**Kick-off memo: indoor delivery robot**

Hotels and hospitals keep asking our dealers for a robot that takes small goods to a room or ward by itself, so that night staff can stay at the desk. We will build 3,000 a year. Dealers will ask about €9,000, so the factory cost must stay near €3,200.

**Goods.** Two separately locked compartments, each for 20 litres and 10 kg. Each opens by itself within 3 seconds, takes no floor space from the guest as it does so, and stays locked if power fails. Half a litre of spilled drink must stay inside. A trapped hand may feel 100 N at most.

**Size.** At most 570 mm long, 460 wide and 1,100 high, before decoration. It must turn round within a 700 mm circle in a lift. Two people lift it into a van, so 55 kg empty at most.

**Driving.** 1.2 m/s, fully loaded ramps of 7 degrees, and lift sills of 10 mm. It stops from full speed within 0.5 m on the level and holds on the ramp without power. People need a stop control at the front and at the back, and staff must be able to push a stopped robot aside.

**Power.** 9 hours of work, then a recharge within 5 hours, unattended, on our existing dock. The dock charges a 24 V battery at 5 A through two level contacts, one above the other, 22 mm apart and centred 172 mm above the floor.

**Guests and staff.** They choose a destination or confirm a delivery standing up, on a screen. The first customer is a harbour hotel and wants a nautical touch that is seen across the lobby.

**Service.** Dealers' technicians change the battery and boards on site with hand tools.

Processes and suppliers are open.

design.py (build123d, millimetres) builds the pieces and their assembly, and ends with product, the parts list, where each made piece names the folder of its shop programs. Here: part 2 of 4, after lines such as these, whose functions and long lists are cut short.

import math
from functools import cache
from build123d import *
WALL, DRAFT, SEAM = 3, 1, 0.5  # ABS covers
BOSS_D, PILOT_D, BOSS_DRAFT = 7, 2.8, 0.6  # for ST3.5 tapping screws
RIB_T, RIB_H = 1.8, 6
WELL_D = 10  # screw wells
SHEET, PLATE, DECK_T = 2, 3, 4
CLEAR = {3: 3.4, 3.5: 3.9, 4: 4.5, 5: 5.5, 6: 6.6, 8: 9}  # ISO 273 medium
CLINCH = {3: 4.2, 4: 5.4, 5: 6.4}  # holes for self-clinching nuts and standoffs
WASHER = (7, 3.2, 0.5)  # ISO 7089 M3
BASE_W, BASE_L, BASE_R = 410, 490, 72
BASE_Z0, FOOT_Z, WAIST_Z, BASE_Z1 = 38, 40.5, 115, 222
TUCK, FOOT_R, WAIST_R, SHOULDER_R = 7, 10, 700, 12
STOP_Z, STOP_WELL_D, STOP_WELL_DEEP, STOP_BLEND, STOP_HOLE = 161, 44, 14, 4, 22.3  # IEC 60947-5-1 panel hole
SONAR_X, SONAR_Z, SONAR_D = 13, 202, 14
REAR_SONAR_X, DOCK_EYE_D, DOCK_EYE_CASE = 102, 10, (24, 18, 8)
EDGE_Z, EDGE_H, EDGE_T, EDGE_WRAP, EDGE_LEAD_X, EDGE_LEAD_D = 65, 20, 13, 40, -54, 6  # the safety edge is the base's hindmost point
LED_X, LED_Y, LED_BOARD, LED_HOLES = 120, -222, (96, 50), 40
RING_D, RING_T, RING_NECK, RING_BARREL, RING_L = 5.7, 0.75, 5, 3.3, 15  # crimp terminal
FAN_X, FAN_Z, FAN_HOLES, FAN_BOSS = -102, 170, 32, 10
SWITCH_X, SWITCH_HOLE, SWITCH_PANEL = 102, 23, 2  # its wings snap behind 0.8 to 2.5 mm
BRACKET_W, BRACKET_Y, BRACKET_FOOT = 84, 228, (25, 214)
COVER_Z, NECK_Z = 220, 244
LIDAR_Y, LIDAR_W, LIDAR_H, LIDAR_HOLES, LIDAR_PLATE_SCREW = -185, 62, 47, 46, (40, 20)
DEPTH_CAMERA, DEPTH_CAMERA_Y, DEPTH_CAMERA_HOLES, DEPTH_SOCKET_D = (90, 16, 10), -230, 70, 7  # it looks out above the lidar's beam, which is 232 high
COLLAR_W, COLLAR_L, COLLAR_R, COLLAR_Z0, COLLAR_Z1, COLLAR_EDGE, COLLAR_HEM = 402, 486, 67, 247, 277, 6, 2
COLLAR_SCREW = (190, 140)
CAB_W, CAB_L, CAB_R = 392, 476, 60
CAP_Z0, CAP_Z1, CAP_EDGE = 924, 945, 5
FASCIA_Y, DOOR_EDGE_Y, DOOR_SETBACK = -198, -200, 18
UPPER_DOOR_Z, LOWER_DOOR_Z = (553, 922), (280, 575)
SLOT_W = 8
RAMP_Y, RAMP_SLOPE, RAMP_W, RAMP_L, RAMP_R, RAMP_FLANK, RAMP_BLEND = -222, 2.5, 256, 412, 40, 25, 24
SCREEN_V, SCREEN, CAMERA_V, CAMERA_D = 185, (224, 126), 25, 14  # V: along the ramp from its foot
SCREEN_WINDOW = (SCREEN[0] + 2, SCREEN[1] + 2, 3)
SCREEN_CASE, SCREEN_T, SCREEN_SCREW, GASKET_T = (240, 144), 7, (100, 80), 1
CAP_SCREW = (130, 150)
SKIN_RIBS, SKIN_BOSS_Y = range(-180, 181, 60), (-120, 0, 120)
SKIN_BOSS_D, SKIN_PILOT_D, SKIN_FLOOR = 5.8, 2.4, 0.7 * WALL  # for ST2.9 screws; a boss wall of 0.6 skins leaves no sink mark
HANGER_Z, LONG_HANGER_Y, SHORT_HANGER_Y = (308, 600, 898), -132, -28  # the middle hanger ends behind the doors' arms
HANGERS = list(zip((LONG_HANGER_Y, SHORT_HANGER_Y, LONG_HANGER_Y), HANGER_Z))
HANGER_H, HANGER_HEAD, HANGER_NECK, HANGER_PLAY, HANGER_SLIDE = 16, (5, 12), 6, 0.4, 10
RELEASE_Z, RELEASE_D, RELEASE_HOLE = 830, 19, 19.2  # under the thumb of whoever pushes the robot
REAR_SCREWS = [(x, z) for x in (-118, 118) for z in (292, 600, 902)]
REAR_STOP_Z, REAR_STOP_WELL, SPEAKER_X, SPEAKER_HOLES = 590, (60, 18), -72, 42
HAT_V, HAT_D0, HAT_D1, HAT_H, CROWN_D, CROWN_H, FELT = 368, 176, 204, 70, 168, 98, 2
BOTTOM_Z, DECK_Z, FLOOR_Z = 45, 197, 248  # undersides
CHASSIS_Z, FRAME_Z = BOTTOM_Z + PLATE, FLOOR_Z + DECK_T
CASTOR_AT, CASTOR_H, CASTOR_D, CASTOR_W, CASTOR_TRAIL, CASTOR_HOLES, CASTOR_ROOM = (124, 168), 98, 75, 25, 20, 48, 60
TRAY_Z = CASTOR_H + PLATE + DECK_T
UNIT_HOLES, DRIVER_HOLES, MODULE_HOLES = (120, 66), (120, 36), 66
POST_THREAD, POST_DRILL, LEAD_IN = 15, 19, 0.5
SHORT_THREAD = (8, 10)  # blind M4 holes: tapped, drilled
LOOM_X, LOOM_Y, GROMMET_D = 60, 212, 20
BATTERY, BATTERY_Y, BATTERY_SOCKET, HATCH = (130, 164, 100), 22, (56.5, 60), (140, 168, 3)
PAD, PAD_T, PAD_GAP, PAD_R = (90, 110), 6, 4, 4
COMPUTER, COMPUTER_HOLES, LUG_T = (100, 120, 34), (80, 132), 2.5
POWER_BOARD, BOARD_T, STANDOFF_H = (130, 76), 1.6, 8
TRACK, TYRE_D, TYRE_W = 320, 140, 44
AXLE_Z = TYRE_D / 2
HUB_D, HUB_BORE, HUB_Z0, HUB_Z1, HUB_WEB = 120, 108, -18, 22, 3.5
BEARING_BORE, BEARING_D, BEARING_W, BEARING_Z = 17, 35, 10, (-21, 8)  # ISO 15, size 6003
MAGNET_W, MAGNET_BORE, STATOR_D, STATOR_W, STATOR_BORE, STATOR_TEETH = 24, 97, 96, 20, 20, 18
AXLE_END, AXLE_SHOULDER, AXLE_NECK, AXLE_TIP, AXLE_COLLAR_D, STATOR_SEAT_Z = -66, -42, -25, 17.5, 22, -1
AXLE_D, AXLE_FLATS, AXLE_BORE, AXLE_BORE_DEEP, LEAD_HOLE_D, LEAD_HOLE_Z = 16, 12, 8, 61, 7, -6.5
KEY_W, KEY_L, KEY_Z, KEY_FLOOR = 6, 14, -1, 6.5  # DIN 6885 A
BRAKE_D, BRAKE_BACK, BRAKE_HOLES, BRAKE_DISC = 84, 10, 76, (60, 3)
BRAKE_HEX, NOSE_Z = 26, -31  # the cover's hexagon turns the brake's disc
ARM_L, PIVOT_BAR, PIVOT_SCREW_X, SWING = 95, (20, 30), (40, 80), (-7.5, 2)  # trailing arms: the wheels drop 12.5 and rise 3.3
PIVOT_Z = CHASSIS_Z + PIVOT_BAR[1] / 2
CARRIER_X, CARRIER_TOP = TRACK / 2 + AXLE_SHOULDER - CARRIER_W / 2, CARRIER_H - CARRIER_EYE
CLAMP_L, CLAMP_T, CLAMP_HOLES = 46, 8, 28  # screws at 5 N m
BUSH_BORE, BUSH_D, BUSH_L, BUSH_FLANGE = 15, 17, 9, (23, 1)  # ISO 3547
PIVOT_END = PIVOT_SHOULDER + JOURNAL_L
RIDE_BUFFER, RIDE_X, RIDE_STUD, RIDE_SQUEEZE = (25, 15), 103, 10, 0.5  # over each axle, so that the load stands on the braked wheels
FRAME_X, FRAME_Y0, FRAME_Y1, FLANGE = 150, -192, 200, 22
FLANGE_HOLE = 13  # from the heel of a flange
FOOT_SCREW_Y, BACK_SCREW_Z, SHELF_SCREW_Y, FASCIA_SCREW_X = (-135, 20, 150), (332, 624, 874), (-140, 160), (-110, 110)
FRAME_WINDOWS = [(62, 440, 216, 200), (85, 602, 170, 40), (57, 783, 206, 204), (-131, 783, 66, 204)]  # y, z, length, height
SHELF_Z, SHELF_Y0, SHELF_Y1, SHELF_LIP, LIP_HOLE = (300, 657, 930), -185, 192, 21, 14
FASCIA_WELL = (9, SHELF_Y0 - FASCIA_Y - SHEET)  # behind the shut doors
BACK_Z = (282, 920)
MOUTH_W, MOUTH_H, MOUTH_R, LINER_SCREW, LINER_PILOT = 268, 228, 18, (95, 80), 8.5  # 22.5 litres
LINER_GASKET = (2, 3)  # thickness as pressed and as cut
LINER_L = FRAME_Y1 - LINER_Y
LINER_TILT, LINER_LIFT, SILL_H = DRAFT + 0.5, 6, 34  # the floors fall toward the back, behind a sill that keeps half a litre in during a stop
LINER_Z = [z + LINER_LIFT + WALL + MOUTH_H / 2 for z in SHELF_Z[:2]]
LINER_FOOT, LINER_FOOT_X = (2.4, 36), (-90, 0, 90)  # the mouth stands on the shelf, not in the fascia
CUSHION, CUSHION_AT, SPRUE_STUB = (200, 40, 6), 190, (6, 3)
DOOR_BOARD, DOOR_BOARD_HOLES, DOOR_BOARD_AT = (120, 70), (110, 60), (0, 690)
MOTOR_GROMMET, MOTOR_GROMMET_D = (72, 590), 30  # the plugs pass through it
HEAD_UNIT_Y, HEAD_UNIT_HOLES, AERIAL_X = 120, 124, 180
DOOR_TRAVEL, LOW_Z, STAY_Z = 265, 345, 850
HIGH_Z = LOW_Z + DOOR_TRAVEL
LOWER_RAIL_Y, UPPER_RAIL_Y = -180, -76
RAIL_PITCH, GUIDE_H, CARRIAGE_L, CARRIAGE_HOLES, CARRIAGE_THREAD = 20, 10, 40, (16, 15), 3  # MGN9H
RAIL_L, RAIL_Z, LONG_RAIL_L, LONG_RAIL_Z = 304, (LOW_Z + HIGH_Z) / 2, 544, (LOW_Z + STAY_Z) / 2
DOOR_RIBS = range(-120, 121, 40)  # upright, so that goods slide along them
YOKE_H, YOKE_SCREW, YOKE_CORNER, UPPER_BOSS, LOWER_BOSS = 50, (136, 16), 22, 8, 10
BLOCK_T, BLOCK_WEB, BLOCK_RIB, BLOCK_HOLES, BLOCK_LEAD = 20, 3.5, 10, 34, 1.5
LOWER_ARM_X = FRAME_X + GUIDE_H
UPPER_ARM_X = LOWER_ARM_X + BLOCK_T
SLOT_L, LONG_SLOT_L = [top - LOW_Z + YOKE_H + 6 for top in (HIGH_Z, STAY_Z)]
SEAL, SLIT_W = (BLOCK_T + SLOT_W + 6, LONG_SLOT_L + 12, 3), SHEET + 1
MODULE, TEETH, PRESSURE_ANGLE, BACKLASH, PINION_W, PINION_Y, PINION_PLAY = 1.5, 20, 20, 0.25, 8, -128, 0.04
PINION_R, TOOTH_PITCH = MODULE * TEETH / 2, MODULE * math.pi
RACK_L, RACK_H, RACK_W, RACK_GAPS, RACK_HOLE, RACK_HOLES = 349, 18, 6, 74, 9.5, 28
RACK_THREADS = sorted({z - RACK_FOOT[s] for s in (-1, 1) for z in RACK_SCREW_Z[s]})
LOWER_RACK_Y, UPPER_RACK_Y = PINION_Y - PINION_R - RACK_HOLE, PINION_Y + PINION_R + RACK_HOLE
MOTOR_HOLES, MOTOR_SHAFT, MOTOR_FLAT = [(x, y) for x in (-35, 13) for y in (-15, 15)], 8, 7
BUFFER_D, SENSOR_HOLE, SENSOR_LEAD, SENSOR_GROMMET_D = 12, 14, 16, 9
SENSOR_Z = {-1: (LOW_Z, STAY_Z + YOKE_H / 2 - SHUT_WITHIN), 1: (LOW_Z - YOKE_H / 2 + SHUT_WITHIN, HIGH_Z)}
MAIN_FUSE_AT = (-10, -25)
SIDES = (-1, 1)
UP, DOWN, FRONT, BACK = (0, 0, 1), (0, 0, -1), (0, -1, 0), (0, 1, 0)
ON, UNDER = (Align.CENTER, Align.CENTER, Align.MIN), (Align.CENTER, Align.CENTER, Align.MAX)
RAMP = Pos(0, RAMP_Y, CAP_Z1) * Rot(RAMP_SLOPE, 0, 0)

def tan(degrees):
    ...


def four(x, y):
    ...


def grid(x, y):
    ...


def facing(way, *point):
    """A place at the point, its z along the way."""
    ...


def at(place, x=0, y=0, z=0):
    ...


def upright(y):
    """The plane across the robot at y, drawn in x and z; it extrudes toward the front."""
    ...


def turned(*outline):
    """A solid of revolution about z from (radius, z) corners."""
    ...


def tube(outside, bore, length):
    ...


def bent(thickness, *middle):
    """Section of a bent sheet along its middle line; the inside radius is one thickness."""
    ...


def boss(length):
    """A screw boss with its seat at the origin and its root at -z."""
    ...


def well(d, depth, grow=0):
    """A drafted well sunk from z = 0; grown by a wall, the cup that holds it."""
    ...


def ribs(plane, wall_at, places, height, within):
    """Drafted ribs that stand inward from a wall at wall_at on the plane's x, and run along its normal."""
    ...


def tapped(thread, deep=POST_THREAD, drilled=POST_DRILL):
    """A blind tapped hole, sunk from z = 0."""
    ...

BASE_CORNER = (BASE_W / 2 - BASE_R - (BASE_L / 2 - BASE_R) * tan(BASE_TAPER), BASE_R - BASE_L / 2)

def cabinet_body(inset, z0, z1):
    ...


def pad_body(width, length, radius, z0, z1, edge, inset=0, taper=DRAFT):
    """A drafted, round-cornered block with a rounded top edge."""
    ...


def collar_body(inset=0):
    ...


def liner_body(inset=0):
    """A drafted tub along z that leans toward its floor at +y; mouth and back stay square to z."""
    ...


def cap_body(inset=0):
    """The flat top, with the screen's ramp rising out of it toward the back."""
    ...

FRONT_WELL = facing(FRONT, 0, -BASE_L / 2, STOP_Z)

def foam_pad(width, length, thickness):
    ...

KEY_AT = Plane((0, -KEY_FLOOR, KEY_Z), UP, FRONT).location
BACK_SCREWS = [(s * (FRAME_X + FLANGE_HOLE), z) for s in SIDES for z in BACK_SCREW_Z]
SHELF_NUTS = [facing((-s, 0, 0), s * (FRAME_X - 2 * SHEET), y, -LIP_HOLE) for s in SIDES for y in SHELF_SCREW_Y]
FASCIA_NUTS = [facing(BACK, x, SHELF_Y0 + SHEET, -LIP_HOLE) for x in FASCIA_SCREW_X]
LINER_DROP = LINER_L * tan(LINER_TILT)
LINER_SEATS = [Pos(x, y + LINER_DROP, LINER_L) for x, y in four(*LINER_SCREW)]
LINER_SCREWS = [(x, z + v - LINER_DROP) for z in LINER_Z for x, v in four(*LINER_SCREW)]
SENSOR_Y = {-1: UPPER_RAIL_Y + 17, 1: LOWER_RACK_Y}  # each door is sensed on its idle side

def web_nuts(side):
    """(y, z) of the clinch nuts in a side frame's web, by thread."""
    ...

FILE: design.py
def side_frame(side):
    web, tip = FRAME_X - SHEET / 2, FRAME_X + FLANGE
    relief = 4 * SHEET
    with BuildPart() as frame:
        foot = bent(SHEET, (web, SHELF_Z[-1]), (web, FRAME_Z + SHEET / 2), (tip, FRAME_Z + SHEET / 2))
        extrude(upright(FRAME_Y0) * foot, FRAME_Y1 - relief - FRAME_Y0, dir=BACK)
        heel = bent(SHEET, (web, FRAME_Y0), (web, FRAME_Y1 - SHEET / 2), (tip, FRAME_Y1 - SHEET / 2))
        extrude(Plane.XY.offset(FRAME_Z + relief) * heel, SHELF_Z[-1] - FRAME_Z - relief, dir=UP)
        with BuildSketch(Plane.YZ.offset(FRAME_X)):
            for y, z, length, height in FRAME_WINDOWS:
                with Locations((y, z)):
                    RectangleRounded(length, height, 15)
            for size, places in web_nuts(side).items():
                with Locations(places):
                    Circle(CLINCH[size] / 2)
            with Locations([(y, z - LIP_HOLE) for y in SHELF_SCREW_Y for z in SHELF_Z] + [(PINION_Y - x, HIGH_Z + y) for x, y in MOTOR_HOLES]):
                Circle(CLEAR[4] / 2)
            for y, z in HANGERS:  # keyholes for the side skin's hangers
                with Locations((y + HANGER_SLIDE / 2, z)):
                    Rectangle(HANGER_SLIDE + 2 * SHEET, HANGER_NECK + HANGER_PLAY)
                with Locations((y + HANGER_SLIDE, z)):
                    Circle(HANGER_HEAD[1] / 2 + 2 * HANGER_PLAY)
            with Locations((PINION_Y, HIGH_Z)):  # centres the gearbox's bush
                Circle(13.3 / 2)
            if side > 0:  # the sensors' leads pass inside
                with Locations([(SENSOR_Y[side], z + SENSOR_LEAD) for z in SENSOR_Z[side]]):
                    Circle(SENSOR_GROMMET_D / 2)
        extrude(amount=-SHEET, mode=Mode.SUBTRACT)
        with Locations([facing(BACK, FRAME_X + FLANGE_HOLE, FRAME_Y1, z) for z in BACK_SCREW_Z + HANGER_Z]):
            Hole(CLINCH[4] / 2, SHEET)
        with Locations([(FRAME_X + FLANGE_HOLE, y, FRAME_Z) for y in FOOT_SCREW_Y]):
            Hole(CLEAR[5] / 2, SHEET)
        if side < 0:
            mirror(about=Plane.YZ, mode=Mode.REPLACE)
    return frame.part


def make_left_frame():
    return side_frame(-1)


def make_right_frame():
    return side_frame(1)


def make_shelf():
    x, top, relief = FRAME_X - 1.5 * SHEET, -SHEET / 2, 4 * SHEET
    y0, y1 = SHELF_Y0 + SHEET / 2, SHELF_Y1 - SHEET / 2
    with BuildPart() as shelf:
        extrude(upright(y0 + relief) * bent(SHEET, (-x, -SHELF_LIP), (-x, top), (x, top), (x, -SHELF_LIP)), y1 - y0 - 2 * relief, dir=BACK)
        extrude(Plane.YZ * bent(SHEET, (y0, -SHELF_LIP), (y0, top), (y1, top), (y1, -SHELF_LIP)), x - relief, both=True)
        with Locations(SHELF_NUTS + FASCIA_NUTS):
            Hole(CLINCH[4] / 2, SHEET)
        with Locations(four(*CAP_SCREW)):
            Hole(CLEAR[3.5] / 2)
        with Locations((0, HEAD_UNIT_Y)), GridLocations(HEAD_UNIT_HOLES, 0, 2, 1):
            Hole(CLINCH[3] / 2)
    return shelf.part


def make_back_plate():
    with BuildPart() as plate:
        with BuildSketch():
            with Locations((0, sum(BACK_Z) / 2)):
                RectangleRounded(2 * (FRAME_X + FLANGE), BACK_Z[1] - BACK_Z[0], 6)
            with Locations((0, LINER_Z[0])):
                RectangleRounded(150, 190, 15, mode=Mode.SUBTRACT)
            with Locations((0, LINER_Z[1] + 35)):
                RectangleRounded(150, 120, 15, mode=Mode.SUBTRACT)
            with Locations([(s * (FRAME_X + FLANGE), z) for s in SIDES for z in HANGER_Z]):  # it passes the hangers' feet
                RectangleRounded(2 * (FLANGE - 2 * SHEET), HANGER_H + 2 * SHEET, 2, mode=Mode.SUBTRACT)
        extrude(amount=SHEET)
        with Locations((0, REAR_STOP_Z), (SPEAKER_X, REAR_STOP_Z)):
            Hole(23)
        with Locations(MOTOR_GROMMET):
            Hole(MOTOR_GROMMET_D / 2)
        with Locations(BACK_SCREWS + LINER_SCREWS):
            Hole(CLEAR[4] / 2)
        with Locations(REAR_SCREWS):
            Hole(CLINCH[4] / 2)
        with Locations(DOOR_BOARD_AT), Locations(grid(*DOOR_BOARD_HOLES)):
            Hole(CLINCH[3] / 2)
        with Locations((SPEAKER_X, REAR_STOP_Z)), Locations(grid(SPEAKER_HOLES, SPEAKER_HOLES)):
            Hole(CLINCH[3] / 2)
    return plate.part


def liner_boss(grow):
    """A screw's pilot or, grown by a wall, its boss. It leans to the tub's draw, so it tapers more."""
    r, deep = PILOT_D / 2 + 0.1 + grow, LINER_PILOT + grow
    return turned((0, 0), (r, 0), (r - deep * tan(LINER_TILT + BOSS_DRAFT), -deep), (0, -deep))


def make_liner():
    with BuildPart() as liner:
        add(liner_body())
        with BuildSketch(upright(MOUTH_H / 2 + WALL + LINER_LIFT)):
            with Locations([(x, LINER_FOOT[1] / 2) for x in LINER_FOOT_X]):
                Trapezoid(*LINER_FOOT, 90 - BOSS_DRAFT)
        extrude(amount=LINER_LIFT + WALL)
        add(liner_body(WALL), mode=Mode.SUBTRACT)
        with Locations(LINER_SEATS):  # closed bosses keep the screws from the goods
            add(liner_boss(2))
            add(liner_boss(0), mode=Mode.SUBTRACT)
        with Locations((0, LINER_DROP, LINER_L)):  # the gate's stub stands in the back plate's window
            Cone(SPRUE_STUB[0] / 2, SPRUE_STUB[0] / 2 - 0.3, SPRUE_STUB[1], align=ON)
    return liner.part


def make_liner_cushion():
    return foam_pad(*CUSHION)


def make_liner_gasket():
    """A ring of closed-cell foam that keeps a spill from leaking out between a liner's mouth and the fascia."""
    with BuildPart() as gasket:
        with BuildSketch():
            RectangleRounded(MOUTH_W + 2 * WALL, MOUTH_H + 2 * WALL, MOUTH_R + WALL)
            RectangleRounded(MOUTH_W, MOUTH_H, MOUTH_R, mode=Mode.SUBTRACT)
        extrude(amount=LINER_GASKET[1])
    return gasket.part


# ======== Cabinet covers

SKIN_Z = (COLLAR_Z1 + SEAM, CAP_Z0 - SEAM)
SKIN_Y = -FASCIA_Y - WALL - SEAM


def make_collar():
    with BuildPart() as collar:
        add(collar_body())
        fillet(collar.faces().sort_by(Axis.Z)[0].edges(), COLLAR_HEM)
        add(collar_body(WALL), mode=Mode.SUBTRACT)
        with BuildSketch(Plane.XY.offset(COLLAR_Z1)) as windows:  # for the side frames and the loom
            RectangleRounded(CAB_W - 26, CAB_L - 26, CAB_R - 13)
            Rectangle(80, CAB_L, mode=Mode.SUBTRACT)
            with Locations((0, FRAME_Y0 - 2)):
                Rectangle(CAB_W, CAB_R, align=(Align.CENTER, Align.MAX), mode=Mode.SUBTRACT)
            fillet([v for v in windows.vertices() if abs(v.X) < 50 or v.Y < FRAME_Y0], 6)
        extrude(amount=-WALL, mode=Mode.SUBTRACT)
        with Locations([facing(DOWN, x, y, FRAME_Z) for x, y in four(*COLLAR_SCREW)]):
            add(boss(COLLAR_Z1 - WALL - FRAME_Z))
    return collar.part


def panel(plane, inset, z0, z1, edge, face, wall=WALL):
    """The cabinet's wall between edge and face on the plane's x, its top and bottom drafted."""
    beyond = face + math.copysign(1, face)
    lean = abs(beyond - edge) * tan(DRAFT)
    with BuildPart() as part:
        add(cabinet_body(inset, z0 - 1, z1 + 1))
        add(cabinet_body(inset + wall, z0 - 1, z1 + 1), mode=Mode.SUBTRACT)
        with BuildSketch(plane):
            Polygon((edge, z0), (beyond, z0 + lean), (beyond, z1 - lean), (edge, z1), align=None)
        extrude(amount=CAB_L, both=True, mode=Mode.INTERSECT)
    return part.part


def rib_heights(z0, z1, count, margin=4):
    return [z0 + margin + k * (z1 - z0 - 2 * margin) / (count - 1) for k in range(count)]


def door(inset, z0, z1, levels, boss_length):
    """Its top and bottom are turned in to broad closing edges, level with the ribs."""
    inside, deep = inset + WALL - CAB_L / 2, boss_length - 1
    lean = (DOOR_EDGE_Y - inside) * tan(DRAFT)
    with BuildPart() as hollow:
        with BuildSketch(Plane.YZ):
            Polygon((DOOR_EDGE_Y, z0 + WALL), (DOOR_EDGE_Y, z1 - WALL), (inside, z1 - WALL - lean), (inside, z0 + WALL + lean), align=None)
        extrude(amount=CAB_W, both=True)
        add(cabinet_body(inset + WALL, z0, z1), mode=Mode.INTERSECT)
    with BuildPart() as part:
        add(panel(Plane.YZ, inset, z0, z1, DOOR_EDGE_Y, inside - WALL, WALL + deep))
        add(hollow.part, mode=Mode.SUBTRACT)
        add(ribs(Plane.YX, inside, DOOR_RIBS, deep, cabinet_body(inset + WALL / 2, z0 + WALL, z1 - WALL)))
        with Locations([facing(BACK, x, inside + boss_length, level + z) for level in levels for x, z in four(*YOKE_SCREW)]):
            add(boss(boss_length))
    return part.part


def make_upper_door():
    return door(0, *UPPER_DOOR_Z, (HIGH_Z, STAY_Z), UPPER_BOSS)


def make_lower_door():
    return door(DOOR_SETBACK, *LOWER_DOOR_Z, (LOW_Z,), LOWER_BOSS)


FASCIA_WELLS = [facing(FRONT, x, FASCIA_Y, z - LIP_HOLE) for z in SHELF_Z for x in FASCIA_SCREW_X]


def make_fascia():
    width = CAB_W - 2 * CAB_R + 2 * math.sqrt(CAB_R ** 2 - (CAB_L / 2 - CAB_R + FASCIA_Y) ** 2)
    seat = WALL + 0.3
    with BuildPart() as socket:  # takes a liner's mouth
        add(pad_body(MOUTH_W + 2 * seat + 4, MOUTH_H + 2 * seat + 4, MOUTH_R + seat + 2, 0, 8, 0))
        with Locations(facing(DOWN, 0, 0, 8)):
            add(pad_body(MOUTH_W + 2 * seat + 0.3, MOUTH_H + 2 * seat + 0.3, MOUTH_R + seat, 0, 8, 0), mode=Mode.SUBTRACT)
        with Locations([facing(DOWN, x, MOUTH_H / 2 + seat, 8) for x in LINER_FOOT_X]):
            add(pad_body(LINER_FOOT[0] + 2, 8, 1, 0, 8, 0), mode=Mode.SUBTRACT)
    with BuildPart() as fascia:
        with BuildSketch(upright(FASCIA_Y)):
            with Locations((0, sum(SKIN_Z) / 2)):
                Rectangle(width, SKIN_Z[1] - SKIN_Z[0])
            with Locations([(0, z + SILL_H / 2) for z in LINER_Z]):
                RectangleRounded(MOUTH_W, MOUTH_H - SILL_H, MOUTH_R, mode=Mode.SUBTRACT)
            for arm, z, length in ((LOWER_ARM_X, RAIL_Z, SLOT_L), (UPPER_ARM_X, LONG_RAIL_Z, LONG_SLOT_L)):
                with Locations([(s * (arm + SHEET / 2), z) for s in SIDES]):
                    RectangleRounded(SLOT_W, length, 3, mode=Mode.SUBTRACT)
        extrude(amount=-WALL)
        edges = [s * (width / 2 - seat) for s in SIDES]
        add(ribs(Plane.YX, FASCIA_Y + WALL, edges, RIB_H, cabinet_body(0, LOW_Z + YOKE_H / 2, SKIN_Z[1] - 10)))  # they back the side skins' edges
        with Locations([facing(BACK, 0, FASCIA_Y + WALL, z) for z in LINER_Z]):
            add(socket.part)
        with Locations(FASCIA_WELLS):
            add(well(*FASCIA_WELL, SHEET))
            add(well(*FASCIA_WELL), mode=Mode.SUBTRACT)
            Hole(CLEAR[4] / 2)
    return fascia.part


def make_slot_seal():
    """Black lips behind the two slots of one side."""
    with BuildPart() as seal:
        with BuildSketch():
            RectangleRounded(*SEAL)
            with GridLocations(BLOCK_T, 0, 2, 1):
                SlotOverall(LONG_SLOT_L, SLIT_W, rotation=90, mode=Mode.SUBTRACT)
        extrude(amount=GASKET_T)
    return seal.part


SKIN_SEAT_X = CAB_W / 2 - WALL - RIB_H
HANGER_SCREWS = [(y, z) for front, z in HANGERS for y in SKIN_BOSS_Y if y > front]


def make_side_skin():
    """Its bosses stand in the upright ribs and are no taller than they."""
    inside, rim, pilot, deep, lean = CAB_W / 2 - WALL, SKIN_BOSS_D / 2, SKIN_PILOT_D / 2, RIB_H + WALL - SKIN_FLOOR, tan(DRAFT / 2)
    levels = rib_heights(*SKIN_Z, 8)
    with BuildPart() as skin:
        add(panel(Plane.XZ, 0, *SKIN_Z, SKIN_SEAT_X, CAB_W / 2))
        Box(2 * CAB_W, 2 * SKIN_Y, CAP_Z1, align=ON, mode=Mode.INTERSECT)
        add(ribs(Plane.XZ, inside, levels, RIB_H, Box(CAB_W, 2 * SKIN_RIBS[-1], CAP_Z1, align=ON, mode=Mode.PRIVATE)))
        add(ribs(Plane.XY, inside, SKIN_RIBS, RIB_H, cabinet_body(0, levels[0], levels[-1])))
        with Locations([facing((1, 0, 0), SKIN_SEAT_X, y, z) for y in SKIN_BOSS_Y for z in HANGER_Z]):
            Cone(rim, rim + deep * lean, deep, align=ON)
            Cone(pilot, pilot - deep * lean, deep, align=ON, mode=Mode.SUBTRACT)
    return skin.part


def hanger(front):
    """A bent strip behind a side skin: its front leg hooks into a keyhole of the frame, and its foot is screwed to the frame from behind."""
    x, foot, tip = SKIN_SEAT_X - SHEET / 2, FRAME_Y1 + SHEET / 2, FRAME_X - SHEET - HANGER_HEAD[0]
    with BuildPart() as part:
        extrude(bent(SHEET, (tip, front), (x, front), (x, foot), (FRAME_X + FLANGE_HOLE - 7, foot)), HANGER_H / 2, both=True)
        with BuildSketch(upright(front)):  # what is cut away round head and neck
            with Locations((tip, 0)):
                Rectangle(FRAME_X - tip + HANGER_PLAY / 2, HANGER_H, align=(Align.MIN, Align.CENTER))
                Rectangle(HANGER_HEAD[0] - HANGER_PLAY / 2, HANGER_HEAD[1], align=(Align.MIN, Align.CENTER), mode=Mode.SUBTRACT)
                Rectangle(FLANGE, HANGER_NECK, align=(Align.MIN, Align.CENTER), mode=Mode.SUBTRACT)
        extrude(amount=SHEET, both=True, mode=Mode.SUBTRACT)
        chamfer(part.edges().filter_by(Axis.Y).group_by(Axis.X)[0], 1)
        with Locations([facing((1, 0, 0), x, y, 0) for y in SKIN_BOSS_Y if y > front]):
            Hole(CLEAR[3] / 2, SHEET)
        with Locations(facing(BACK, FRAME_X + FLANGE_HOLE, foot, 0)):
            Hole(CLEAR[4] / 2, SHEET)
    return part.part


def make_long_hanger():
    return hanger(LONG_HANGER_Y)


def make_short_hanger():
    return hanger(SHORT_HANGER_Y)


REAR_WELL = facing(BACK, 0, CAB_L / 2, REAR_STOP_Z)
REAR_WELLS = [facing(BACK, x, CAB_L / 2, z) for x, z in REAR_SCREWS]
REAR_WELL_DEEP = CAB_L / 2 - FRAME_Y1 - 2 * SHEET


def make_rear_skin():
    with BuildPart() as skin:
        add(panel(Plane.YZ, 0, *SKIN_Z, SKIN_Y + SEAM, CAB_L / 2))
        add(ribs(Plane.YZ, CAB_L / 2 - WALL, rib_heights(*SKIN_Z, 6, 40), RIB_H, cabinet_body(WALL / 2, *SKIN_Z)))
        with Locations(REAR_WELLS):
            add(well(WELL_D, REAR_WELL_DEEP, SHEET))
            add(well(WELL_D, REAR_WELL_DEEP), mode=Mode.SUBTRACT)
            Hole(CLEAR[4] / 2)
        with Locations(REAR_WELL):  # shallow, so that a palm can strike the button
            add(well(*REAR_STOP_WELL, WALL))
            add(well(*REAR_STOP_WELL), mode=Mode.SUBTRACT)
            Hole(STOP_HOLE / 2)
        with BuildSketch(upright(CAB_L / 2)):
            with Locations((SPEAKER_X, REAR_STOP_Z)), GridLocations(0, 7, 1, 6):  # speaker grille
                SlotOverall(44, 3)
            with Locations((0, RELEASE_Z)):
                Circle(RELEASE_HOLE / 2)
        extrude(amount=WALL, mode=Mode.SUBTRACT)
    return skin.part


def make_top_cap():
    stand = GASKET_T + SCREEN_T
    with BuildPart() as cap:
        with Locations([facing(DOWN, x, y, SHELF_Z[-1]) for x, y in four(*CAP_SCREW)]):
            add(boss(40))
        add(cap_body(WALL / 2), mode=Mode.INTERSECT)
        add(cap_body() - cap_body(WALL))
        with BuildSketch(Plane(RAMP)):
            with Locations((0, SCREEN_V)):
                RectangleRounded(*SCREEN_WINDOW)
            with Locations((0, CAMERA_V)):
                Circle(CAMERA_D / 2 + 0.4)
        extrude(amount=-WALL, taper=RAMP_SLOPE + DRAFT, mode=Mode.SUBTRACT)
        with Locations(RAMP * Pos(0, SCREEN_V, -WALL - stand)), Locations(four(*SCREEN_SCREW)):  # these lean with the ramp, so they taper more
            add(turned((PILOT_D / 2 + 0.05, 0), (BOSS_D / 2 - 0.3, 0), (BOSS_D / 2 + 0.3, stand + 1), (PILOT_D / 2 - 0.35, stand + 1)))
    return cap.part


def make_screen_bracket():
    with BuildPart() as bracket:
        with BuildSketch():
            RectangleRounded(2 * SCREEN_SCREW[0] + 16, 2 * SCREEN_SCREW[1] + 14, 6)
            RectangleRounded(SCREEN[0] - 50, SCREEN[1] - 16, 10, mode=Mode.SUBTRACT)
        extrude(amount=SHEET)
        with Locations(four(*SCREEN_SCREW)):
            Hole(CLEAR[3.5] / 2)
    return bracket.part


def make_screen_gasket():
    with BuildPart() as gasket:
        with BuildSketch():
            RectangleRounded(*SCREEN_CASE, PAD_R)
            RectangleRounded(*SCREEN_WINDOW, mode=Mode.SUBTRACT)
        extrude(amount=1.5 * GASKET_T)
    return gasket.part


def brim_body(inset=0):
    flare = (HAT_D1 - HAT_D0) / 2 / HAT_H
    with BuildPart() as body:
        add(turned((0, inset), (HAT_D0 / 2 - inset * (1 - flare), inset), (HAT_D1 / 2 - inset, HAT_H), (0, HAT_H)))
        fillet(body.edges().filter_by(GeomType.CIRCLE).sort_by(Axis.Z)[0], 5 - inset)
    return body.part


def crown_body(inset=0):
    radius, height = CROWN_D / 2 - inset, CROWN_H - FELT - inset
    with BuildPart() as body:
        with BuildSketch(Plane.XZ) as section:
            Polygon((0, 0), (radius, 0), (radius - height * tan(4), height), (0, height), align=None)
            fillet(section.vertices().sort_by_distance((radius, height, 0))[0], 70 - inset)
        revolve(axis=Axis.Z)
    return body.part


def make_hat_brim():
    with BuildPart() as brim:
        add(brim_body())
        add(brim_body(FELT), mode=Mode.SUBTRACT)
    return brim.part


def make_hat_crown():
    with BuildPart() as crown:
        add(crown_body())
        add(crown_body(FELT), mode=Mode.SUBTRACT)
    return crown.part


# ======== Door drives

UPPER_WEB_Y = WALL + UPPER_BOSS - CAB_L / 2
LOWER_WEB_Y = DOOR_SETBACK + WALL + LOWER_BOSS - CAB_L / 2
BLOCK_SCREW_Y = [UPPER_RAIL_Y + s * BLOCK_HOLES / 2 for s in SIDES]


def door_arm(corners, holes, thread):
    """A bent strip that ties a door to its carriages."""
    with BuildPart() as part:
        extrude(bent(SHEET, *corners), YOKE_H / 2, both=True)
        with Locations([facing((1, 0, 0), 0, y, z) for y, z in holes]):
            Hole(CLEAR[thread] / 2, CAB_W)
        with Locations([facing(FRONT, x, min(y for _, y in corners), z) for x, z in four(*YOKE_SCREW)]):
            Hole(CLEAR[3.5] / 2, SHEET)
    return part.part


def both_sides(half):
    return [(-x, y) for x, y in half[::-1]] + half


def upper_arm():
    x, y = UPPER_ARM_X + SHEET / 2, UPPER_WEB_Y + SHEET / 2
    return [(x - YOKE_CORNER, y), (x, y + YOKE_CORNER), (x, BLOCK_SCREW_Y[1] + 7)]


def make_upper_yoke():
    return door_arm(both_sides(upper_arm()), [(y, 0) for y in BLOCK_SCREW_Y], 4)


def make_door_stay():
    """Holds a top corner of the upper door. Turned over, it serves the other side."""
    return door_arm([(YOKE_SCREW[0] - 8, UPPER_WEB_Y + SHEET / 2), *upper_arm()], [(y, 0) for y in BLOCK_SCREW_Y], 4)


def make_lower_yoke():
    x, y = LOWER_ARM_X + SHEET / 2, LOWER_WEB_Y + SHEET / 2
    with BuildPart() as part:
        add(door_arm(both_sides([(x, y), (x, LOWER_RACK_Y + 6)]), [(LOWER_RAIL_Y + u, z) for z, u in grid(*CARRIAGE_HOLES)], 3))
        with Locations([facing((1, 0, 0), 0, LOWER_RACK_Y, s * RACK_HOLES / 2) for s in SIDES]):
            Hole(CLEAR[4] / 2)
    return part.part


def block_outline():
    """A channel about the rail's middle: its web lies on the carriage and reaches out over the rack, its ribs take the arm's screws."""
    wing = UPPER_RACK_Y - UPPER_RAIL_Y - 5.5
    rib = [(BLOCK_WEB, -BLOCK_RIB / 2), (BLOCK_T - BLOCK_LEAD, -BLOCK_RIB / 2), (BLOCK_T, BLOCK_LEAD - BLOCK_RIB / 2)]
    rib += [(x, -y) for x, y in rib[::-1]]
    tops = [(x, y + s * BLOCK_HOLES / 2) for s in SIDES for x, y in rib]
    return [(0, wing), (BLOCK_WEB, wing), *tops[:-1], (0, tops[-1][1])]


BLOCK_WEB_HOLES = [(y, z, 3) for z, y in grid(*CARRIAGE_HOLES)] + [(UPPER_RACK_Y - UPPER_RAIL_Y, RACK_HOLES / 2, 4)]  # y, z, thread


def make_spacer_block():
    with BuildPart() as block:
        with BuildSketch():
            Polygon(*block_outline(), align=None)
        extrude(amount=YOKE_H / 2, both=True)
        for y, z, thread in BLOCK_WEB_HOLES:
            with Locations(facing((1, 0, 0), 0, y, z)):
                Hole(CLEAR[thread] / 2)
        with Locations([facing((1, 0, 0), BLOCK_T, s * BLOCK_HOLES / 2, 0) for s in SIDES]):
            add(tapped(4, *SHORT_THREAD), mode=Mode.SUBTRACT)
    return block.part


def make_rack():
    """Along x, its teeth toward +y, its pitch line on y = 0. ISO 53 basic rack."""
    mouth, root = TOOTH_PITCH / 4 + MODULE * tan(PRESSURE_ANGLE), TOOTH_PITCH / 4 - 1.25 * MODULE * tan(PRESSURE_ANGLE)
    with BuildPart() as rack:
        with BuildSketch():
            with Locations((0, MODULE)):
                Rectangle(RACK_L, RACK_H, align=(Align.MIN, Align.MAX))
            with Locations([((k + 0.5) * TOOTH_PITCH, 0) for k in range(RACK_GAPS)]):
                Polygon((-root, -1.25 * MODULE), (root, -1.25 * MODULE), (mouth, MODULE), (-mouth, MODULE), align=None, mode=Mode.SUBTRACT)
        extrude(amount=RACK_W / 2, both=True)
        with Locations([(x, -RACK_HOLE) for x in RACK_THREADS]):
            Hole(4 / 2)
    return rack.part


def tooth_flank(radius):
    """The point of an involute flank at that radius; the tooth lies along x."""
    base, angle = PINION_R * math.cos(math.radians(PRESSURE_ANGLE)), math.radians(PRESSURE_ANGLE)
    roll = math.acos(min(base / radius, 1))
    half = (TOOTH_PITCH / 2 - BACKLASH) / (2 * PINION_R) + math.tan(angle) - angle - math.tan(roll) + roll
    return radius * math.cos(half), radius * math.sin(half)


def make_pinion():
    root = PINION_R - 1.25 * MODULE
    flank = [tooth_flank(r) for r in (root - 0.5, PINION_R - 0.6 * MODULE, PINION_R + 0.2 * MODULE, PINION_R + MODULE)]
    other = [(x, -y) for x, y in flank]
    with BuildSketch() as tooth:
        with BuildLine():
            Polyline(flank[1], flank[0], other[0], other[1])
            ThreePointArc(other[1:])
            Line(other[-1], flank[-1])
            ThreePointArc(flank[:0:-1])
        make_face()
    with BuildPart() as pinion:
        with BuildSketch():
            Circle(root)
            with PolarLocations(0, TEETH):
                add(tooth.sketch)
        extrude(amount=PINION_W / 2, both=True)
        with BuildSketch():  # D bore: the flat drives, retaining compound fills the play
            Circle(MOTOR_SHAFT / 2 + PINION_PLAY)
            split(bisect_by=Plane.YZ.offset(MOTOR_FLAT - MOTOR_SHAFT / 2 + PINION_PLAY), keep=Keep.BOTTOM)
        extrude(amount=PINION_W, both=True, mode=Mode.SUBTRACT)
    return pinion.part


# ======== Circuit boards

def board(size, holes, d):
    with BuildPart() as part:
        with BuildSketch():
            RectangleRounded(*size, 2)
        extrude(amount=BOARD_T)
        with Locations(holes):
            Hole(d / 2)
    return part.part

def make_power_board():
    with BuildPart() as part:
        add(board(POWER_BOARD, grid(*UNIT_HOLES), 3.2))
        with Locations(MAIN_FUSE_AT):  # the fuse holder's peg
            Hole(2.4 / 2)
    return part.part


def make_door_board():
    return board(DOOR_BOARD, grid(*DOOR_BOARD_HOLES), 3.2)


def make_light_board():
    return board(LED_BOARD, [(0, s * LED_HOLES / 2) for s in SIDES], 3.7)


# ======== Standard parts

HEADS = {"ISO7380": {3: (5.7, 1.65, 2), 4: (7.6, 2.2, 2.5), 5: (9.5, 2.75, 3), 6: (10.5, 3.3, 4), 8: (14, 4.4, 5)},  # across, high, key
         "ISO4762": {3: (5.5, 3, 2.5), 4: (7, 4, 3)}, "TAPPING": {2.9: (5.5, 2.4, 2), 3.5: (6.6, 2.9, 2.5)}}


@cache
def screw(d, length, kind="ISO7380"):
    across, high, key = HEADS[kind][d]
    crown = {"ISO7380": [(0.5, 0.15), (0.45, 0.4), (0.28, 1)], "ISO4762": [(0.5, 0.9), (0.45, 1)], "TAPPING": [(0.5, 0.55), (0.34, 1)]}[kind]
    point = (0.1 * d, 0.8 * d) if kind == "TAPPING" else (0.39 * d, 0.11 * d)
    with BuildPart() as part:
        add(turned((0, -length), (point[0], -length), (d / 2, point[1] - length), (d / 2, 0), (across / 2, 0), *[(r * across, z * high) for r, z in crown], (0, high)))
        with BuildSketch(Plane.XY.offset(high)):
            RegularPolygon(key / 2, 6, major_radius=False)
        extrude(amount=-0.55 * high, mode=Mode.SUBTRACT)
    return part.part


def tapping(length):
    return screw(3.5, length, "TAPPING")


@cache
def clinch_nut(d):
    across, high = {3: (6.3, 1.5), 4: (7.9, 2), 5: (8.7, 2)}[d]
    return turned((d / 2, -0.9), (CLINCH[d] / 2, -0.9), (CLINCH[d] / 2, 0), (across / 2, 0), (across / 2, high), (d / 2, high))


def make_ring_terminal():
    with BuildPart() as terminal:
        with BuildSketch():
            Circle(RING_D / 2)
            Rectangle(RING_NECK - 0.2, 0.85 * RING_BARREL, align=(Align.MIN, Align.CENTER))
            Circle(WASHER[1] / 2, mode=Mode.SUBTRACT)
        extrude(amount=RING_T)
        with Locations(facing((1, 0, 0), RING_NECK - 0.8, 0, RING_BARREL / 2)):
            add(tube(RING_BARREL, RING_BARREL - 2 * RING_T, 4.8))
    return terminal.part


def make_ring_insulation():
    with BuildPart() as insulation:
        with Locations(facing((1, 0, 0), RING_NECK, 0, RING_BARREL / 2)):
            add(tube(4.3, RING_BARREL + 0.06, RING_L - RING_NECK))
        fillet(insulation.edges().filter_by(GeomType.CIRCLE).group_by(Axis.X)[-1].sort_by(SortBy.RADIUS)[-1], 0.2)
    return insulation.part


def make_bearing_inner():
    return tube(22.8, BEARING_BORE, BEARING_W)


def make_bearing_outer():
    return tube(BEARING_D, 23, BEARING_W)


def make_guide_bush():
    bore, (flange, t) = BUSH_BORE / 2 + 0.01, BUSH_FLANGE
    return turned((bore, t), (flange / 2, t), (flange / 2, 0), (BUSH_D / 2 + 0.02, 0), (BUSH_D / 2 + 0.02, t + LEAD_IN - BUSH_L), (BUSH_D / 2 - 0.3, t - BUSH_L), (bore, t - BUSH_L))


def grommet(panel_t, d=GROMMET_D, wall=2.5):
    r = d / 2
    return turned((r - wall, -wall), (r, -wall), (r + 0.4 * wall, 0), (r, 0), (r, panel_t), (r + 2, panel_t), (r + 1, panel_t + wall), (r - wall, panel_t + wall))


def make_door_buffer():
    return turned((1.7, 0), (BUFFER_D / 2, 0), (BUFFER_D / 2, 8), (3.2, 8), (3.2, 4), (1.7, 4))


def make_ride_buffer():
    r, high = RIDE_BUFFER[0] / 2, RIDE_BUFFER[1]
    return turned((0, -high), (r - LEAD_IN, -high), (r, LEAD_IN - high), (r, 0), (6 / 2, 0), (6 / 2, RIDE_STUD - LEAD_IN), (6 / 2 - LEAD_IN, RIDE_STUD), (0, RIDE_STUD))


def make_cable_clip():
    with BuildPart() as clip:
        Box(22, 12, 16, align=ON)
        with Locations((0, 0, 2)):
            Box(18, 12, 12, align=ON, mode=Mode.SUBTRACT)
            Box(2, 12, 14, align=ON, mode=Mode.SUBTRACT)
    return clip.part


# ======== Bought units

CASTOR_AXLE = facing((1, 0, 0), 0, CASTOR_TRAIL, CASTOR_D / 2 - CASTOR_H)
CASTOR_LINK, CASTOR_SWING, CASTOR_FORK_W, CASTOR_PLAY = 32, (-9, 5), CASTOR_W + 4 + 2 * SHEET, 0.2  # the wheel drops 5 and rises 2.8
CASTOR_PIVOT = Pos(0, -CASTOR_LINK) * CASTOR_AXLE
CASTOR_SPRING, CASTOR_SEAT, CASTOR_PEG = (10, 6.8, 27), 12, (3.2, 3)  # 1.6 wire, 11 coils, 30.5 free: the pair gives 45 N and 8 N/mm at the wheel
CASTOR_SEATS = [Pos(s * (CASTOR_FORK_W + CASTOR_SEAT) / 2, CASTOR_TRAIL - 12, CASTOR_D / 2 - CASTOR_H + 7) for s in SIDES]
COUPLERS = {"power": (-148, 12, 28), "data": (-126, 18, 36)}  # x, width, length
COUPLER_Z, COUPLER_H, COUPLER_SOCKET = 780, 20, 9
DRIVER_H, CONTACTOR_H, CONVERTER_H, IMU_H, SOCKET_H = 30, 44, 24, 16, 4
DRIVER_SOCKETS = {"left": (-50, 30), "bus": (-25, 30), "enable": (8, 30), "power": (28, 30), "right": (50, 30)}
CONTACTOR_SOCKETS = {"in": (-10, -14), "out": (10, -14), "coil": (0, 16)}
CONVERTER_SOCKETS = {"in": (14, 18), "computer": (14, -18), "head": (-14, 18)}
PORT_PITCH, PORT_UP = 15, 24  # the computers' sockets
SONAR_BOARD, SONAR_DEEP = (45, 20), 11


def make_castor_plate():
    with BuildPart() as plate:
        with BuildSketch():
            RectangleRounded(CASTOR_HOLES + 14, CASTOR_HOLES + 14, 6)
        extrude(amount=-LUG_T)
        with Locations(grid(CASTOR_HOLES, CASTOR_HOLES)):
            Hole(6.2 / 2)
        add(turned((0, -LUG_T), (15, -LUG_T), (19, -6.9), (4, -6.9), (4, -13.6), (7, -13.6), (5, -16), (0, -16)))  # upper race and king pin
    return plate.part


def make_castor_fork():
    _, pivot, axle = at(CASTOR_PIVOT)
    neck = SHEET + 2 * CASTOR_PLAY
    with BuildPart() as fork:
        with BuildSketch(Plane.YZ) as cheek:
            Polygon((-17, -11), (pivot - 8, axle - 12), (CASTOR_TRAIL + 11, axle - 12), (17, -11), align=None)
            fillet(cheek.vertices().group_by(Axis.Y)[0], 7)
            with BuildLine(mode=Mode.PRIVATE) as swing:  # the axle's slot ends the link's swing
                CenterArc((pivot, axle), CASTOR_LINK, CASTOR_SWING[0], CASTOR_SWING[1] - CASTOR_SWING[0])
            SlotArc(swing.edge(), 6.1, mode=Mode.SUBTRACT)
        extrude(amount=CASTOR_FORK_W / 2, both=True)
        with Locations((0, 0, -13.5)):
            Box(CASTOR_FORK_W - 2 * SHEET, CASTOR_H, CASTOR_H, align=UNDER, mode=Mode.SUBTRACT)
        add(turned((0, -11), (21, -11), (19, -7), (0, -7)))  # lower race
        Hole(4.1)
        with Locations([facing((s, 0, 0), s * CASTOR_FORK_W / 2, pivot, axle) for s in SIDES]):  # the link's rivets
            add(turned((0, 0), (3, 0), (3, neck), (4.5, neck), (3.5, neck + 1.5), (0, neck + 1.5)))
        with Locations([p * Pos(0, 0, CASTOR_SPRING[2]) for p in CASTOR_SEATS]):
            Box(CASTOR_SEAT, CASTOR_SEAT, SHEET, align=ON)
            Cylinder(*CASTOR_PEG, align=UNDER)
    return fork.part


def make_castor_link():
    """Two trailing plates outside the fork, joined by the wheel's axle."""
    _, pivot, axle = at(CASTOR_PIVOT)
    inside = CASTOR_FORK_W + 2 * CASTOR_PLAY
    with BuildPart() as link:
        with BuildSketch(Plane.YZ):
            with Locations((pivot + CASTOR_LINK / 2, axle)):
                SlotCenterToCenter(CASTOR_LINK, 14)
            with Locations((pivot, axle)):
                Circle(3.05, mode=Mode.SUBTRACT)
        extrude(amount=inside / 2 + SHEET, both=True)
        with Locations(CASTOR_SEATS):
            Box(CASTOR_SEAT, CASTOR_SEAT, SHEET, align=UNDER)
            Cylinder(*CASTOR_PEG, align=ON)
        Box(inside, CASTOR_H, CASTOR_H, align=UNDER, mode=Mode.SUBTRACT)
        with Locations(CASTOR_AXLE):
            Cylinder(3, inside + 2 * SHEET)
    return link.part


def make_castor_wheel():
    with BuildPart() as wheel:
        Cylinder(CASTOR_D / 2, CASTOR_W)
        fillet(wheel.edges().filter_by(GeomType.CIRCLE), 4)
        for s in SIDES:
            add(turned((8, s * CASTOR_W / 2), (9, s * 4), (23, s * 4), (24, s * CASTOR_W / 2)), mode=Mode.SUBTRACT)
        Cylinder(7, CASTOR_W + 3.6)
        Hole(3.05)
    return wheel.part


def make_stator():
    with BuildPart() as stator:
        with BuildSketch():
            Circle(STATOR_D / 2)
            Circle(28, mode=Mode.SUBTRACT)
            with PolarLocations(0, STATOR_TEETH, 180 / STATOR_TEETH):
                Polygon((33, -2.7), (45.5, -4.9), (46, -1), (49, -1), (49, 1), (46, 1), (45.5, 4.9), (33, 2.7), align=None, mode=Mode.SUBTRACT)
        extrude(amount=STATOR_W / 2, both=True)
        add(turned((STATOR_BORE / 2, STATOR_SEAT_Z), (29, STATOR_SEAT_Z), (29, 3), (16, 3), (16, 7), (STATOR_BORE / 2, 7)))  # spider
        with Locations(KEY_AT):
            Box(STATOR_W, KEY_W + 0.02, KEY_W + 0.3, align=ON, mode=Mode.SUBTRACT)
        with Locations((21, 0, STATOR_SEAT_Z)):  # terminals and Hall sensors
            Box(8, 18, 8, align=UNDER)
    return stator.part


def make_winding():
    with BuildPart() as winding:
        with PolarLocations(39, STATOR_TEETH):
            Box(10, 10.5, STATOR_W + 7)
            Box(10, 6.4, STATOR_W, mode=Mode.SUBTRACT)
        with Locations((0, 0, -STATOR_W / 2 - 4.5)):  # the links between the coils
            add(tube(76, 72, 1.5))
    return winding.part


def make_magnet_ring():
    with BuildPart() as ring:
        with BuildSketch():
            Circle(HUB_BORE / 2 - 0.03)
            Circle(MAGNET_BORE / 2, mode=Mode.SUBTRACT)
            with PolarLocations(MAGNET_BORE / 2, STATOR_TEETH + 2):
                Rectangle(5, 1.5, mode=Mode.SUBTRACT)
        extrude(amount=MAGNET_W / 2, both=True)
    return ring.part


def make_encoder_head():
    with BuildPart() as head:
        Box(6, 12, 9, align=UNDER)
    return head.part


BRAKE_DISC_Z = NOSE_Z + 0.9


def make_brake():
    """Magnet, springs and armature behind the disc, and the fixed plate in front of it."""
    back, r, (d, t) = AXLE_SHOULDER + BRAKE_BACK, BRAKE_HEX / 2 + 4, BRAKE_DISC
    with BuildPart() as brake:
        add(turned((10, AXLE_SHOULDER), (BRAKE_D / 2, AXLE_SHOULDER), (BRAKE_D / 2, back), (d / 2 + 3.5, back), (d / 2 + 3.5, AXLE_NECK), (r, AXLE_NECK), (r, back), (10, back)))
        with Locations((0, 0, BRAKE_DISC_Z + t / 2)):
            Cylinder(d / 2 + 1, t + 0.2, mode=Mode.SUBTRACT)
        with GridLocations(0, BRAKE_HOLES, 1, 2):
            Hole(CLEAR[4] / 2)
    return brake.part


def make_brake_disc():
    with BuildPart() as disc:
        with BuildSketch(Plane.XY.offset(BRAKE_DISC_Z)):
            Circle(BRAKE_DISC[0] / 2)
            RegularPolygon(BRAKE_HEX / 2 + 0.05, 6, major_radius=False, mode=Mode.SUBTRACT)
        extrude(amount=BRAKE_DISC[1])
    return disc.part


def cased(size, foot, holes, d, sockets):
    """A boxed unit on a flat foot, with its sockets at the given places."""
    with BuildPart() as unit:
        for outline, height in ((foot, LUG_T), (size[:2], size[2])):
            with BuildSketch():
                RectangleRounded(*outline, 3)
            extrude(amount=height)
        with Locations([(x, y, LUG_T) for x, y in holes]):
            Box(12, 12, size[2], align=ON, mode=Mode.SUBTRACT)
            Hole(d / 2)
        with Locations(sockets):
            Box(10, 9, SOCKET_H, align=ON)
    return unit.part


def on_top(sockets, height):
    return [Pos(x, y, height) for x, y in sockets.values()]


def module(size, sockets):
    return cased(size, (24, MODULE_HOLES + 10), [(0, s * MODULE_HOLES / 2) for s in SIDES], CLEAR[3], on_top(sockets, size[2]))


def make_wheel_driver():
    return cased((*POWER_BOARD, DRIVER_H), POWER_BOARD, grid(*DRIVER_HOLES), CLEAR[3], on_top(DRIVER_SOCKETS, DRIVER_H))


def make_computer():
    ports = [facing((0, s, 0), k * PORT_PITCH, s * COMPUTER[1] / 2, PORT_UP) for s in SIDES for k in range(-2, 3)]
    with BuildPart() as computer:
        add(cased(COMPUTER, (COMPUTER[0], COMPUTER_HOLES[1] + 10), grid(*COMPUTER_HOLES), CLEAR[3], ports))
        with Locations((0, 0, COMPUTER[2])), GridLocations(8, 0, 11, 1):  # cooling fins
            Box(4, COMPUTER[1], 4, align=UNDER, mode=Mode.SUBTRACT)
    return computer.part


def make_screen_computer():
    ports = [facing((0, s, 0), k * PORT_PITCH, s * 38, 10) for s in SIDES for k in range(-2, 3)]
    return cased((110, 76, 18), (HEAD_UNIT_HOLES + 12, 24), [(s * HEAD_UNIT_HOLES / 2, 0) for s in SIDES], CLEAR[3], ports)


def make_battery():
    with BuildPart() as battery:
        Box(*BATTERY, align=ON)
        fillet(battery.edges(), 4)
        with Locations([(s * BATTERY_SOCKET[0], BATTERY_SOCKET[1], BATTERY[2]) for s in SIDES]):  # power and data, beside the lid
            Box(9, 16, SOCKET_H, align=ON)
    return battery.part


def make_lidar():
    foot = COVER_Z - DECK_Z
    with BuildPart() as lidar:
        with BuildSketch():
            RectangleRounded(LIDAR_W, LIDAR_W, 8)
        extrude(amount=foot)
        add(turned((0, foot), (LIDAR_W / 2 - 1, foot), (LIDAR_W / 2 - 2, LIDAR_H - 2), (LIDAR_W / 2 - 4, LIDAR_H), (0, LIDAR_H)))
        with Locations(grid(LIDAR_HOLES, LIDAR_HOLES)):
            Hole(3 / 2, 7)
    return lidar.part


def make_sonar():
    with BuildPart() as sonar:
        with Locations((0, 0, -SONAR_DEEP)):
            Box(*SONAR_BOARD, BOARD_T, align=UNDER)
        with GridLocations(2 * SONAR_X, 0, 2, 1):
            add(turned((0, -1), (5.5, -1), (5.5, 0), (SONAR_D / 2 - 0.1, 0), (SONAR_D / 2 - 0.1, -WALL), (SONAR_D / 2 + 1, -WALL), (SONAR_D / 2 + 1, -SONAR_DEEP), (0, -SONAR_DEEP)))
    return sonar.part


def make_dock_receiver():
    with BuildPart() as receiver:
        Cylinder(DOCK_EYE_D / 2 - 0.1, WALL, align=UNDER)
        with Locations((0, 3, -WALL)):
            Box(*DOCK_EYE_CASE, align=UNDER)
    return receiver.part


def wall_radius(z):
    """The radius of the base's corners, in the tuck below the waist."""
    return BASE_R - TUCK * (WAIST_Z - z) / (WAIST_Z - BASE_Z0)


def make_safety_edge():
    """A rubber strip across the back of the base and round its corners; the contacts inside it open at a touch."""
    x, y = BASE_CORNER[0], -BASE_CORNER[1]
    low, high = [(wall_radius(z), z) for z in (EDGE_Z - EDGE_H / 2, EDGE_Z + EDGE_H / 2)]
    nose = wall_radius(EDGE_Z) + EDGE_T
    with BuildSketch() as section:
        Polygon(low, (nose, low[1]), (nose, high[1]), high, align=None)
        fillet(section.vertices().group_by(Axis.X)[-1], 8)
    end = Plane((x, y, 0), BACK, (1, 0, 0)) * section.sketch
    with BuildPart() as edge:
        extrude(end, -x)
        revolve(end, Axis((x, y, 0), DOWN), EDGE_WRAP)
        mirror(about=Plane.YZ)
    return edge.part


def coupler(width, length):
    """An in-line socket for a plug at each end, each with a keyway for the plug's latch."""
    with BuildPart() as part:
        Box(width, length, COUPLER_H, align=ON)
        with Locations([(0, s * length / 2, COUPLER_H / 2) for s in SIDES]):
            Box(width - 6, 2 * COUPLER_SOCKET, 8, mode=Mode.SUBTRACT)
            Box(4, 2 * COUPLER_SOCKET, 7, align=ON, mode=Mode.SUBTRACT)
    return part.part


STOP_DEEP, STOP_STROKE = 40, 4
RELEASE_DEEP, RELEASE_THREAD, RELEASE_STROKE = 23, 12, 2.5


def make_stop_body():
    return turned((0, -STOP_DEEP), (10, -STOP_DEEP), (10, -13), (11, -13), (11, 0), (14.5, 0), (14, 8), (5.05, 8), (5.05, 4), (7.05, 4), (7.05, -6), (0, -6))


def make_stop_head():
    return turned((0, 0), (7, 0), (7, 4), (5, 4), (5, 8 + STOP_STROKE), (15, 8 + STOP_STROKE), (15, 20), (13, 23), (7, 24.5), (0, 25))


def panel_nut(d, across, high):
    with BuildPart() as nut:
        with BuildSketch():
            RegularPolygon(across / 2, 6, major_radius=False)
            Circle(d / 2, mode=Mode.SUBTRACT)
        extrude(amount=-high)
    return nut.part


def make_release_body():
    r, floor = RELEASE_D / 2, -5 - RELEASE_STROKE
    return turned((0, -RELEASE_DEEP), (r - 1.5, -RELEASE_DEEP), (r - 1.5, -RELEASE_THREAD), (r, -RELEASE_THREAD), (r, 0), (11, 0), (10, 2), (7.05, 2), (7.05, -3), (8.05, -3), (8.05, floor), (0, floor))


def make_release_head():
    """Flush with its bezel, so that leaning on the robot doesn't press it."""
    return turned((0, -5), (8, -5), (8, -3), (7, -3), (7, 1.5), (6.5, 2), (0, 2))


def make_main_switch():
    r = SWITCH_HOLE / 2 - 0.1
    with BuildPart() as switch:
        add(turned((0, -22), (r - 1, -22), (r, -10), (r + 0.5, -SWITCH_PANEL - 0.1), (r, -SWITCH_PANEL - 0.1), (r, 0), (13, 0), (12, 2.2), (0, 2.2)))
        with Locations(Rot(10, 0, 0)):
            Cylinder(r - 2, 8)
    return switch.part


def make_fan():
    with BuildPart() as fan:
        with BuildSketch():
            RectangleRounded(40, 40, 3)
            Circle(19, mode=Mode.SUBTRACT)
            Circle(10)
            with PolarLocations(14, 7):
                Rectangle(12, 1.5, rotation=25)
        extrude(amount=10)
        with Locations(grid(FAN_HOLES, FAN_HOLES)):
            Hole(3.7 / 2)
    return fan.part


def make_speaker():
    with BuildPart() as speaker:
        with BuildSketch():
            RectangleRounded(52, 52, 5)
        extrude(amount=4)
        add(turned((0, 0), (22, 0), (14, -14), (20, -14), (20, -28), (0, -28)))
        add(turned((0, 4), (22, 4), (7, -6), (0, -4)), mode=Mode.SUBTRACT)
        with Locations(grid(SPEAKER_HOLES, SPEAKER_HOLES)):
            Hole(CLEAR[3.5] / 2)
    return speaker.part


def make_screen():
    with BuildPart() as screen:
        with BuildSketch():
            RectangleRounded(*SCREEN, 2)
        extrude(amount=-WALL - GASKET_T)
        with Locations((0, 0, -WALL - GASKET_T)):
            Box(*SCREEN_CASE, SCREEN_T, align=UNDER)
        with Locations((0, 30, -WALL - GASKET_T - SCREEN_T)):
            Box(30, 12, 6, align=UNDER)
    return screen.part


def make_camera():
    with BuildPart() as camera:
        Cylinder(CAMERA_D / 2, WALL, align=UNDER)
        with Locations((0, 0, -WALL)):
            Box(24, 20, 5, align=UNDER)
    return camera.part


DEPTH_CAMERA_SCREWS = [(s * DEPTH_CAMERA_HOLES / 2, 0) for s in SIDES]


def make_depth_camera():
    with BuildPart() as camera:
        with BuildSketch():
            RectangleRounded(*DEPTH_CAMERA[:2], 3)
        extrude(amount=-DEPTH_CAMERA[2])
        Cylinder(DEPTH_SOCKET_D / 2, DECK_T + SOCKET_H, align=ON)
        with Locations(DEPTH_CAMERA_SCREWS):
            Hole(3 / 2, 6)
        with Locations([facing(FRONT, x, -DEPTH_CAMERA[1] / 2, -DEPTH_CAMERA[2] / 2) for x in (-25, 0, 25)]):  # two lenses and the projector
            Hole(6 / 2, 0.5)
    return camera.part


def make_aerial():
    with BuildPart() as aerial:
        Box(14, 70, 2, align=UNDER)
    return aerial.part


def rail_bar(length, play):
    half = [(4.5 + play, -play), (4.5 + play, 2.9), (3.7 + play, 3.8), (3.7 + play, 4.4), (4.5 + play, 5.2), (4.5 + play, 6.5 + play)]
    with BuildPart() as bar:
        with BuildSketch(Plane.YZ):
            Polygon(*half, *[(-y, z) for y, z in half[::-1]], align=None)
        extrude(amount=length / 2, both=True)
    return bar.part


def rail(length):
    with BuildPart() as part:
        add(rail_bar(length, 0))
        with Locations((0, 0, 6.5)), GridLocations(RAIL_PITCH, 0, length // RAIL_PITCH, 1):
            CounterBoreHole(3.5 / 2, 3, 3.5)
    return part.part


def make_carriage():
    with BuildPart() as carriage:
        with Locations((0, 0, 2)):
            Box(CARRIAGE_L - 10, 20, GUIDE_H - 2, align=ON)
            Box(CARRIAGE_L, 19.4, GUIDE_H - 2.4, align=ON)
        add(rail_bar(CARRIAGE_L, 0.05), mode=Mode.SUBTRACT)
        with Locations((0, 0, GUIDE_H)), Locations(grid(*CARRIAGE_HOLES)):
            Hole(3 / 2, CARRIAGE_THREAD)
    return carriage.part


MOTOR_BACK, MOTOR_MID = 92, 16.5


def make_door_motor():
    with BuildPart() as motor:
        with BuildSketch():
            with Locations((-11, 0)):
                RectangleRounded(58, 40, 3)
        extrude(amount=-2 * MOTOR_MID)
        Cylinder(13 / 2, 1, align=ON)
        with Locations(facing((1, 0, 0), -MOTOR_BACK, 0, -MOTOR_MID)):
            Cylinder(31.5 / 2, 52, align=ON)
        Hole(MOTOR_SHAFT / 2 + 0.03, 28)
        with Locations(MOTOR_HOLES):
            Hole(4 / 2, 6)
    return motor.part


def make_door_motor_shaft():
    with BuildPart() as shaft:
        add(turned((0, -27.9), (MOTOR_SHAFT / 2, -27.9), (MOTOR_SHAFT / 2, 15 - LEAD_IN), (MOTOR_SHAFT / 2 - LEAD_IN, 15), (0, 15)))
        with Locations((MOTOR_FLAT, 0, 3)):
            Box(MOTOR_SHAFT, MOTOR_SHAFT, 12, align=ON, mode=Mode.SUBTRACT)
    return shaft.part


def make_door_sensor():
    with BuildPart() as sensor:
        Box(12, 12, 8, align=ON)
        Box(SENSOR_HOLE + 5, 12, 4, align=(Align.MAX, Align.CENTER, Align.MIN))
        with Locations((-SENSOR_HOLE, 0)):
            Hole(CLEAR[3] / 2)
    return sensor.part


# ======== Places

WHEELS = [facing((s, 0, 0), s * TRACK / 2, 0, AXLE_Z) for s in SIDES]
CARRIERS = [Pos(s * CARRIER_X, -ARM_L, PIVOT_Z) for s in SIDES]
PIVOT_ENDS = [facing((s, 0, 0), s * PIVOT_END, -ARM_L, PIVOT_Z) for s in SIDES]
CLAMPS = [Pos(s * CARRIER_X, 0, AXLE_Z - AXLE_FLATS / 2 - CLAMP_T) for s in SIDES]
CASTORS = [Pos(s * CASTOR_AT[0], end * CASTOR_AT[1], CASTOR_H) for end in SIDES for s in SIDES]
FRONT_TRAY, REAR_TRAY = [Pos(0, end * CASTOR_AT[1], TRAY_Z) for end in SIDES]
IMU_AT, CONVERTER_AT, CONTACTOR_AT = FRONT_TRAY * Pos(CASTOR_AT[0], 0), REAR_TRAY * Pos(-CASTOR_AT[0], 0), REAR_TRAY * Pos(CASTOR_AT[0], 0)
POWER_BOARD_AT = REAR_TRAY * Pos(0, 0, STANDOFF_H)
BRACKETS = [Rot(0, 0, turn) * Pos(0, -BRACKET_Y, CHASSIS_Z) for turn in (0, 180)]
STOPS = [FRONT_WELL * Pos(0, 0, -STOP_WELL_DEEP), REAR_WELL * Pos(0, 0, -REAR_STOP_WELL[1])]
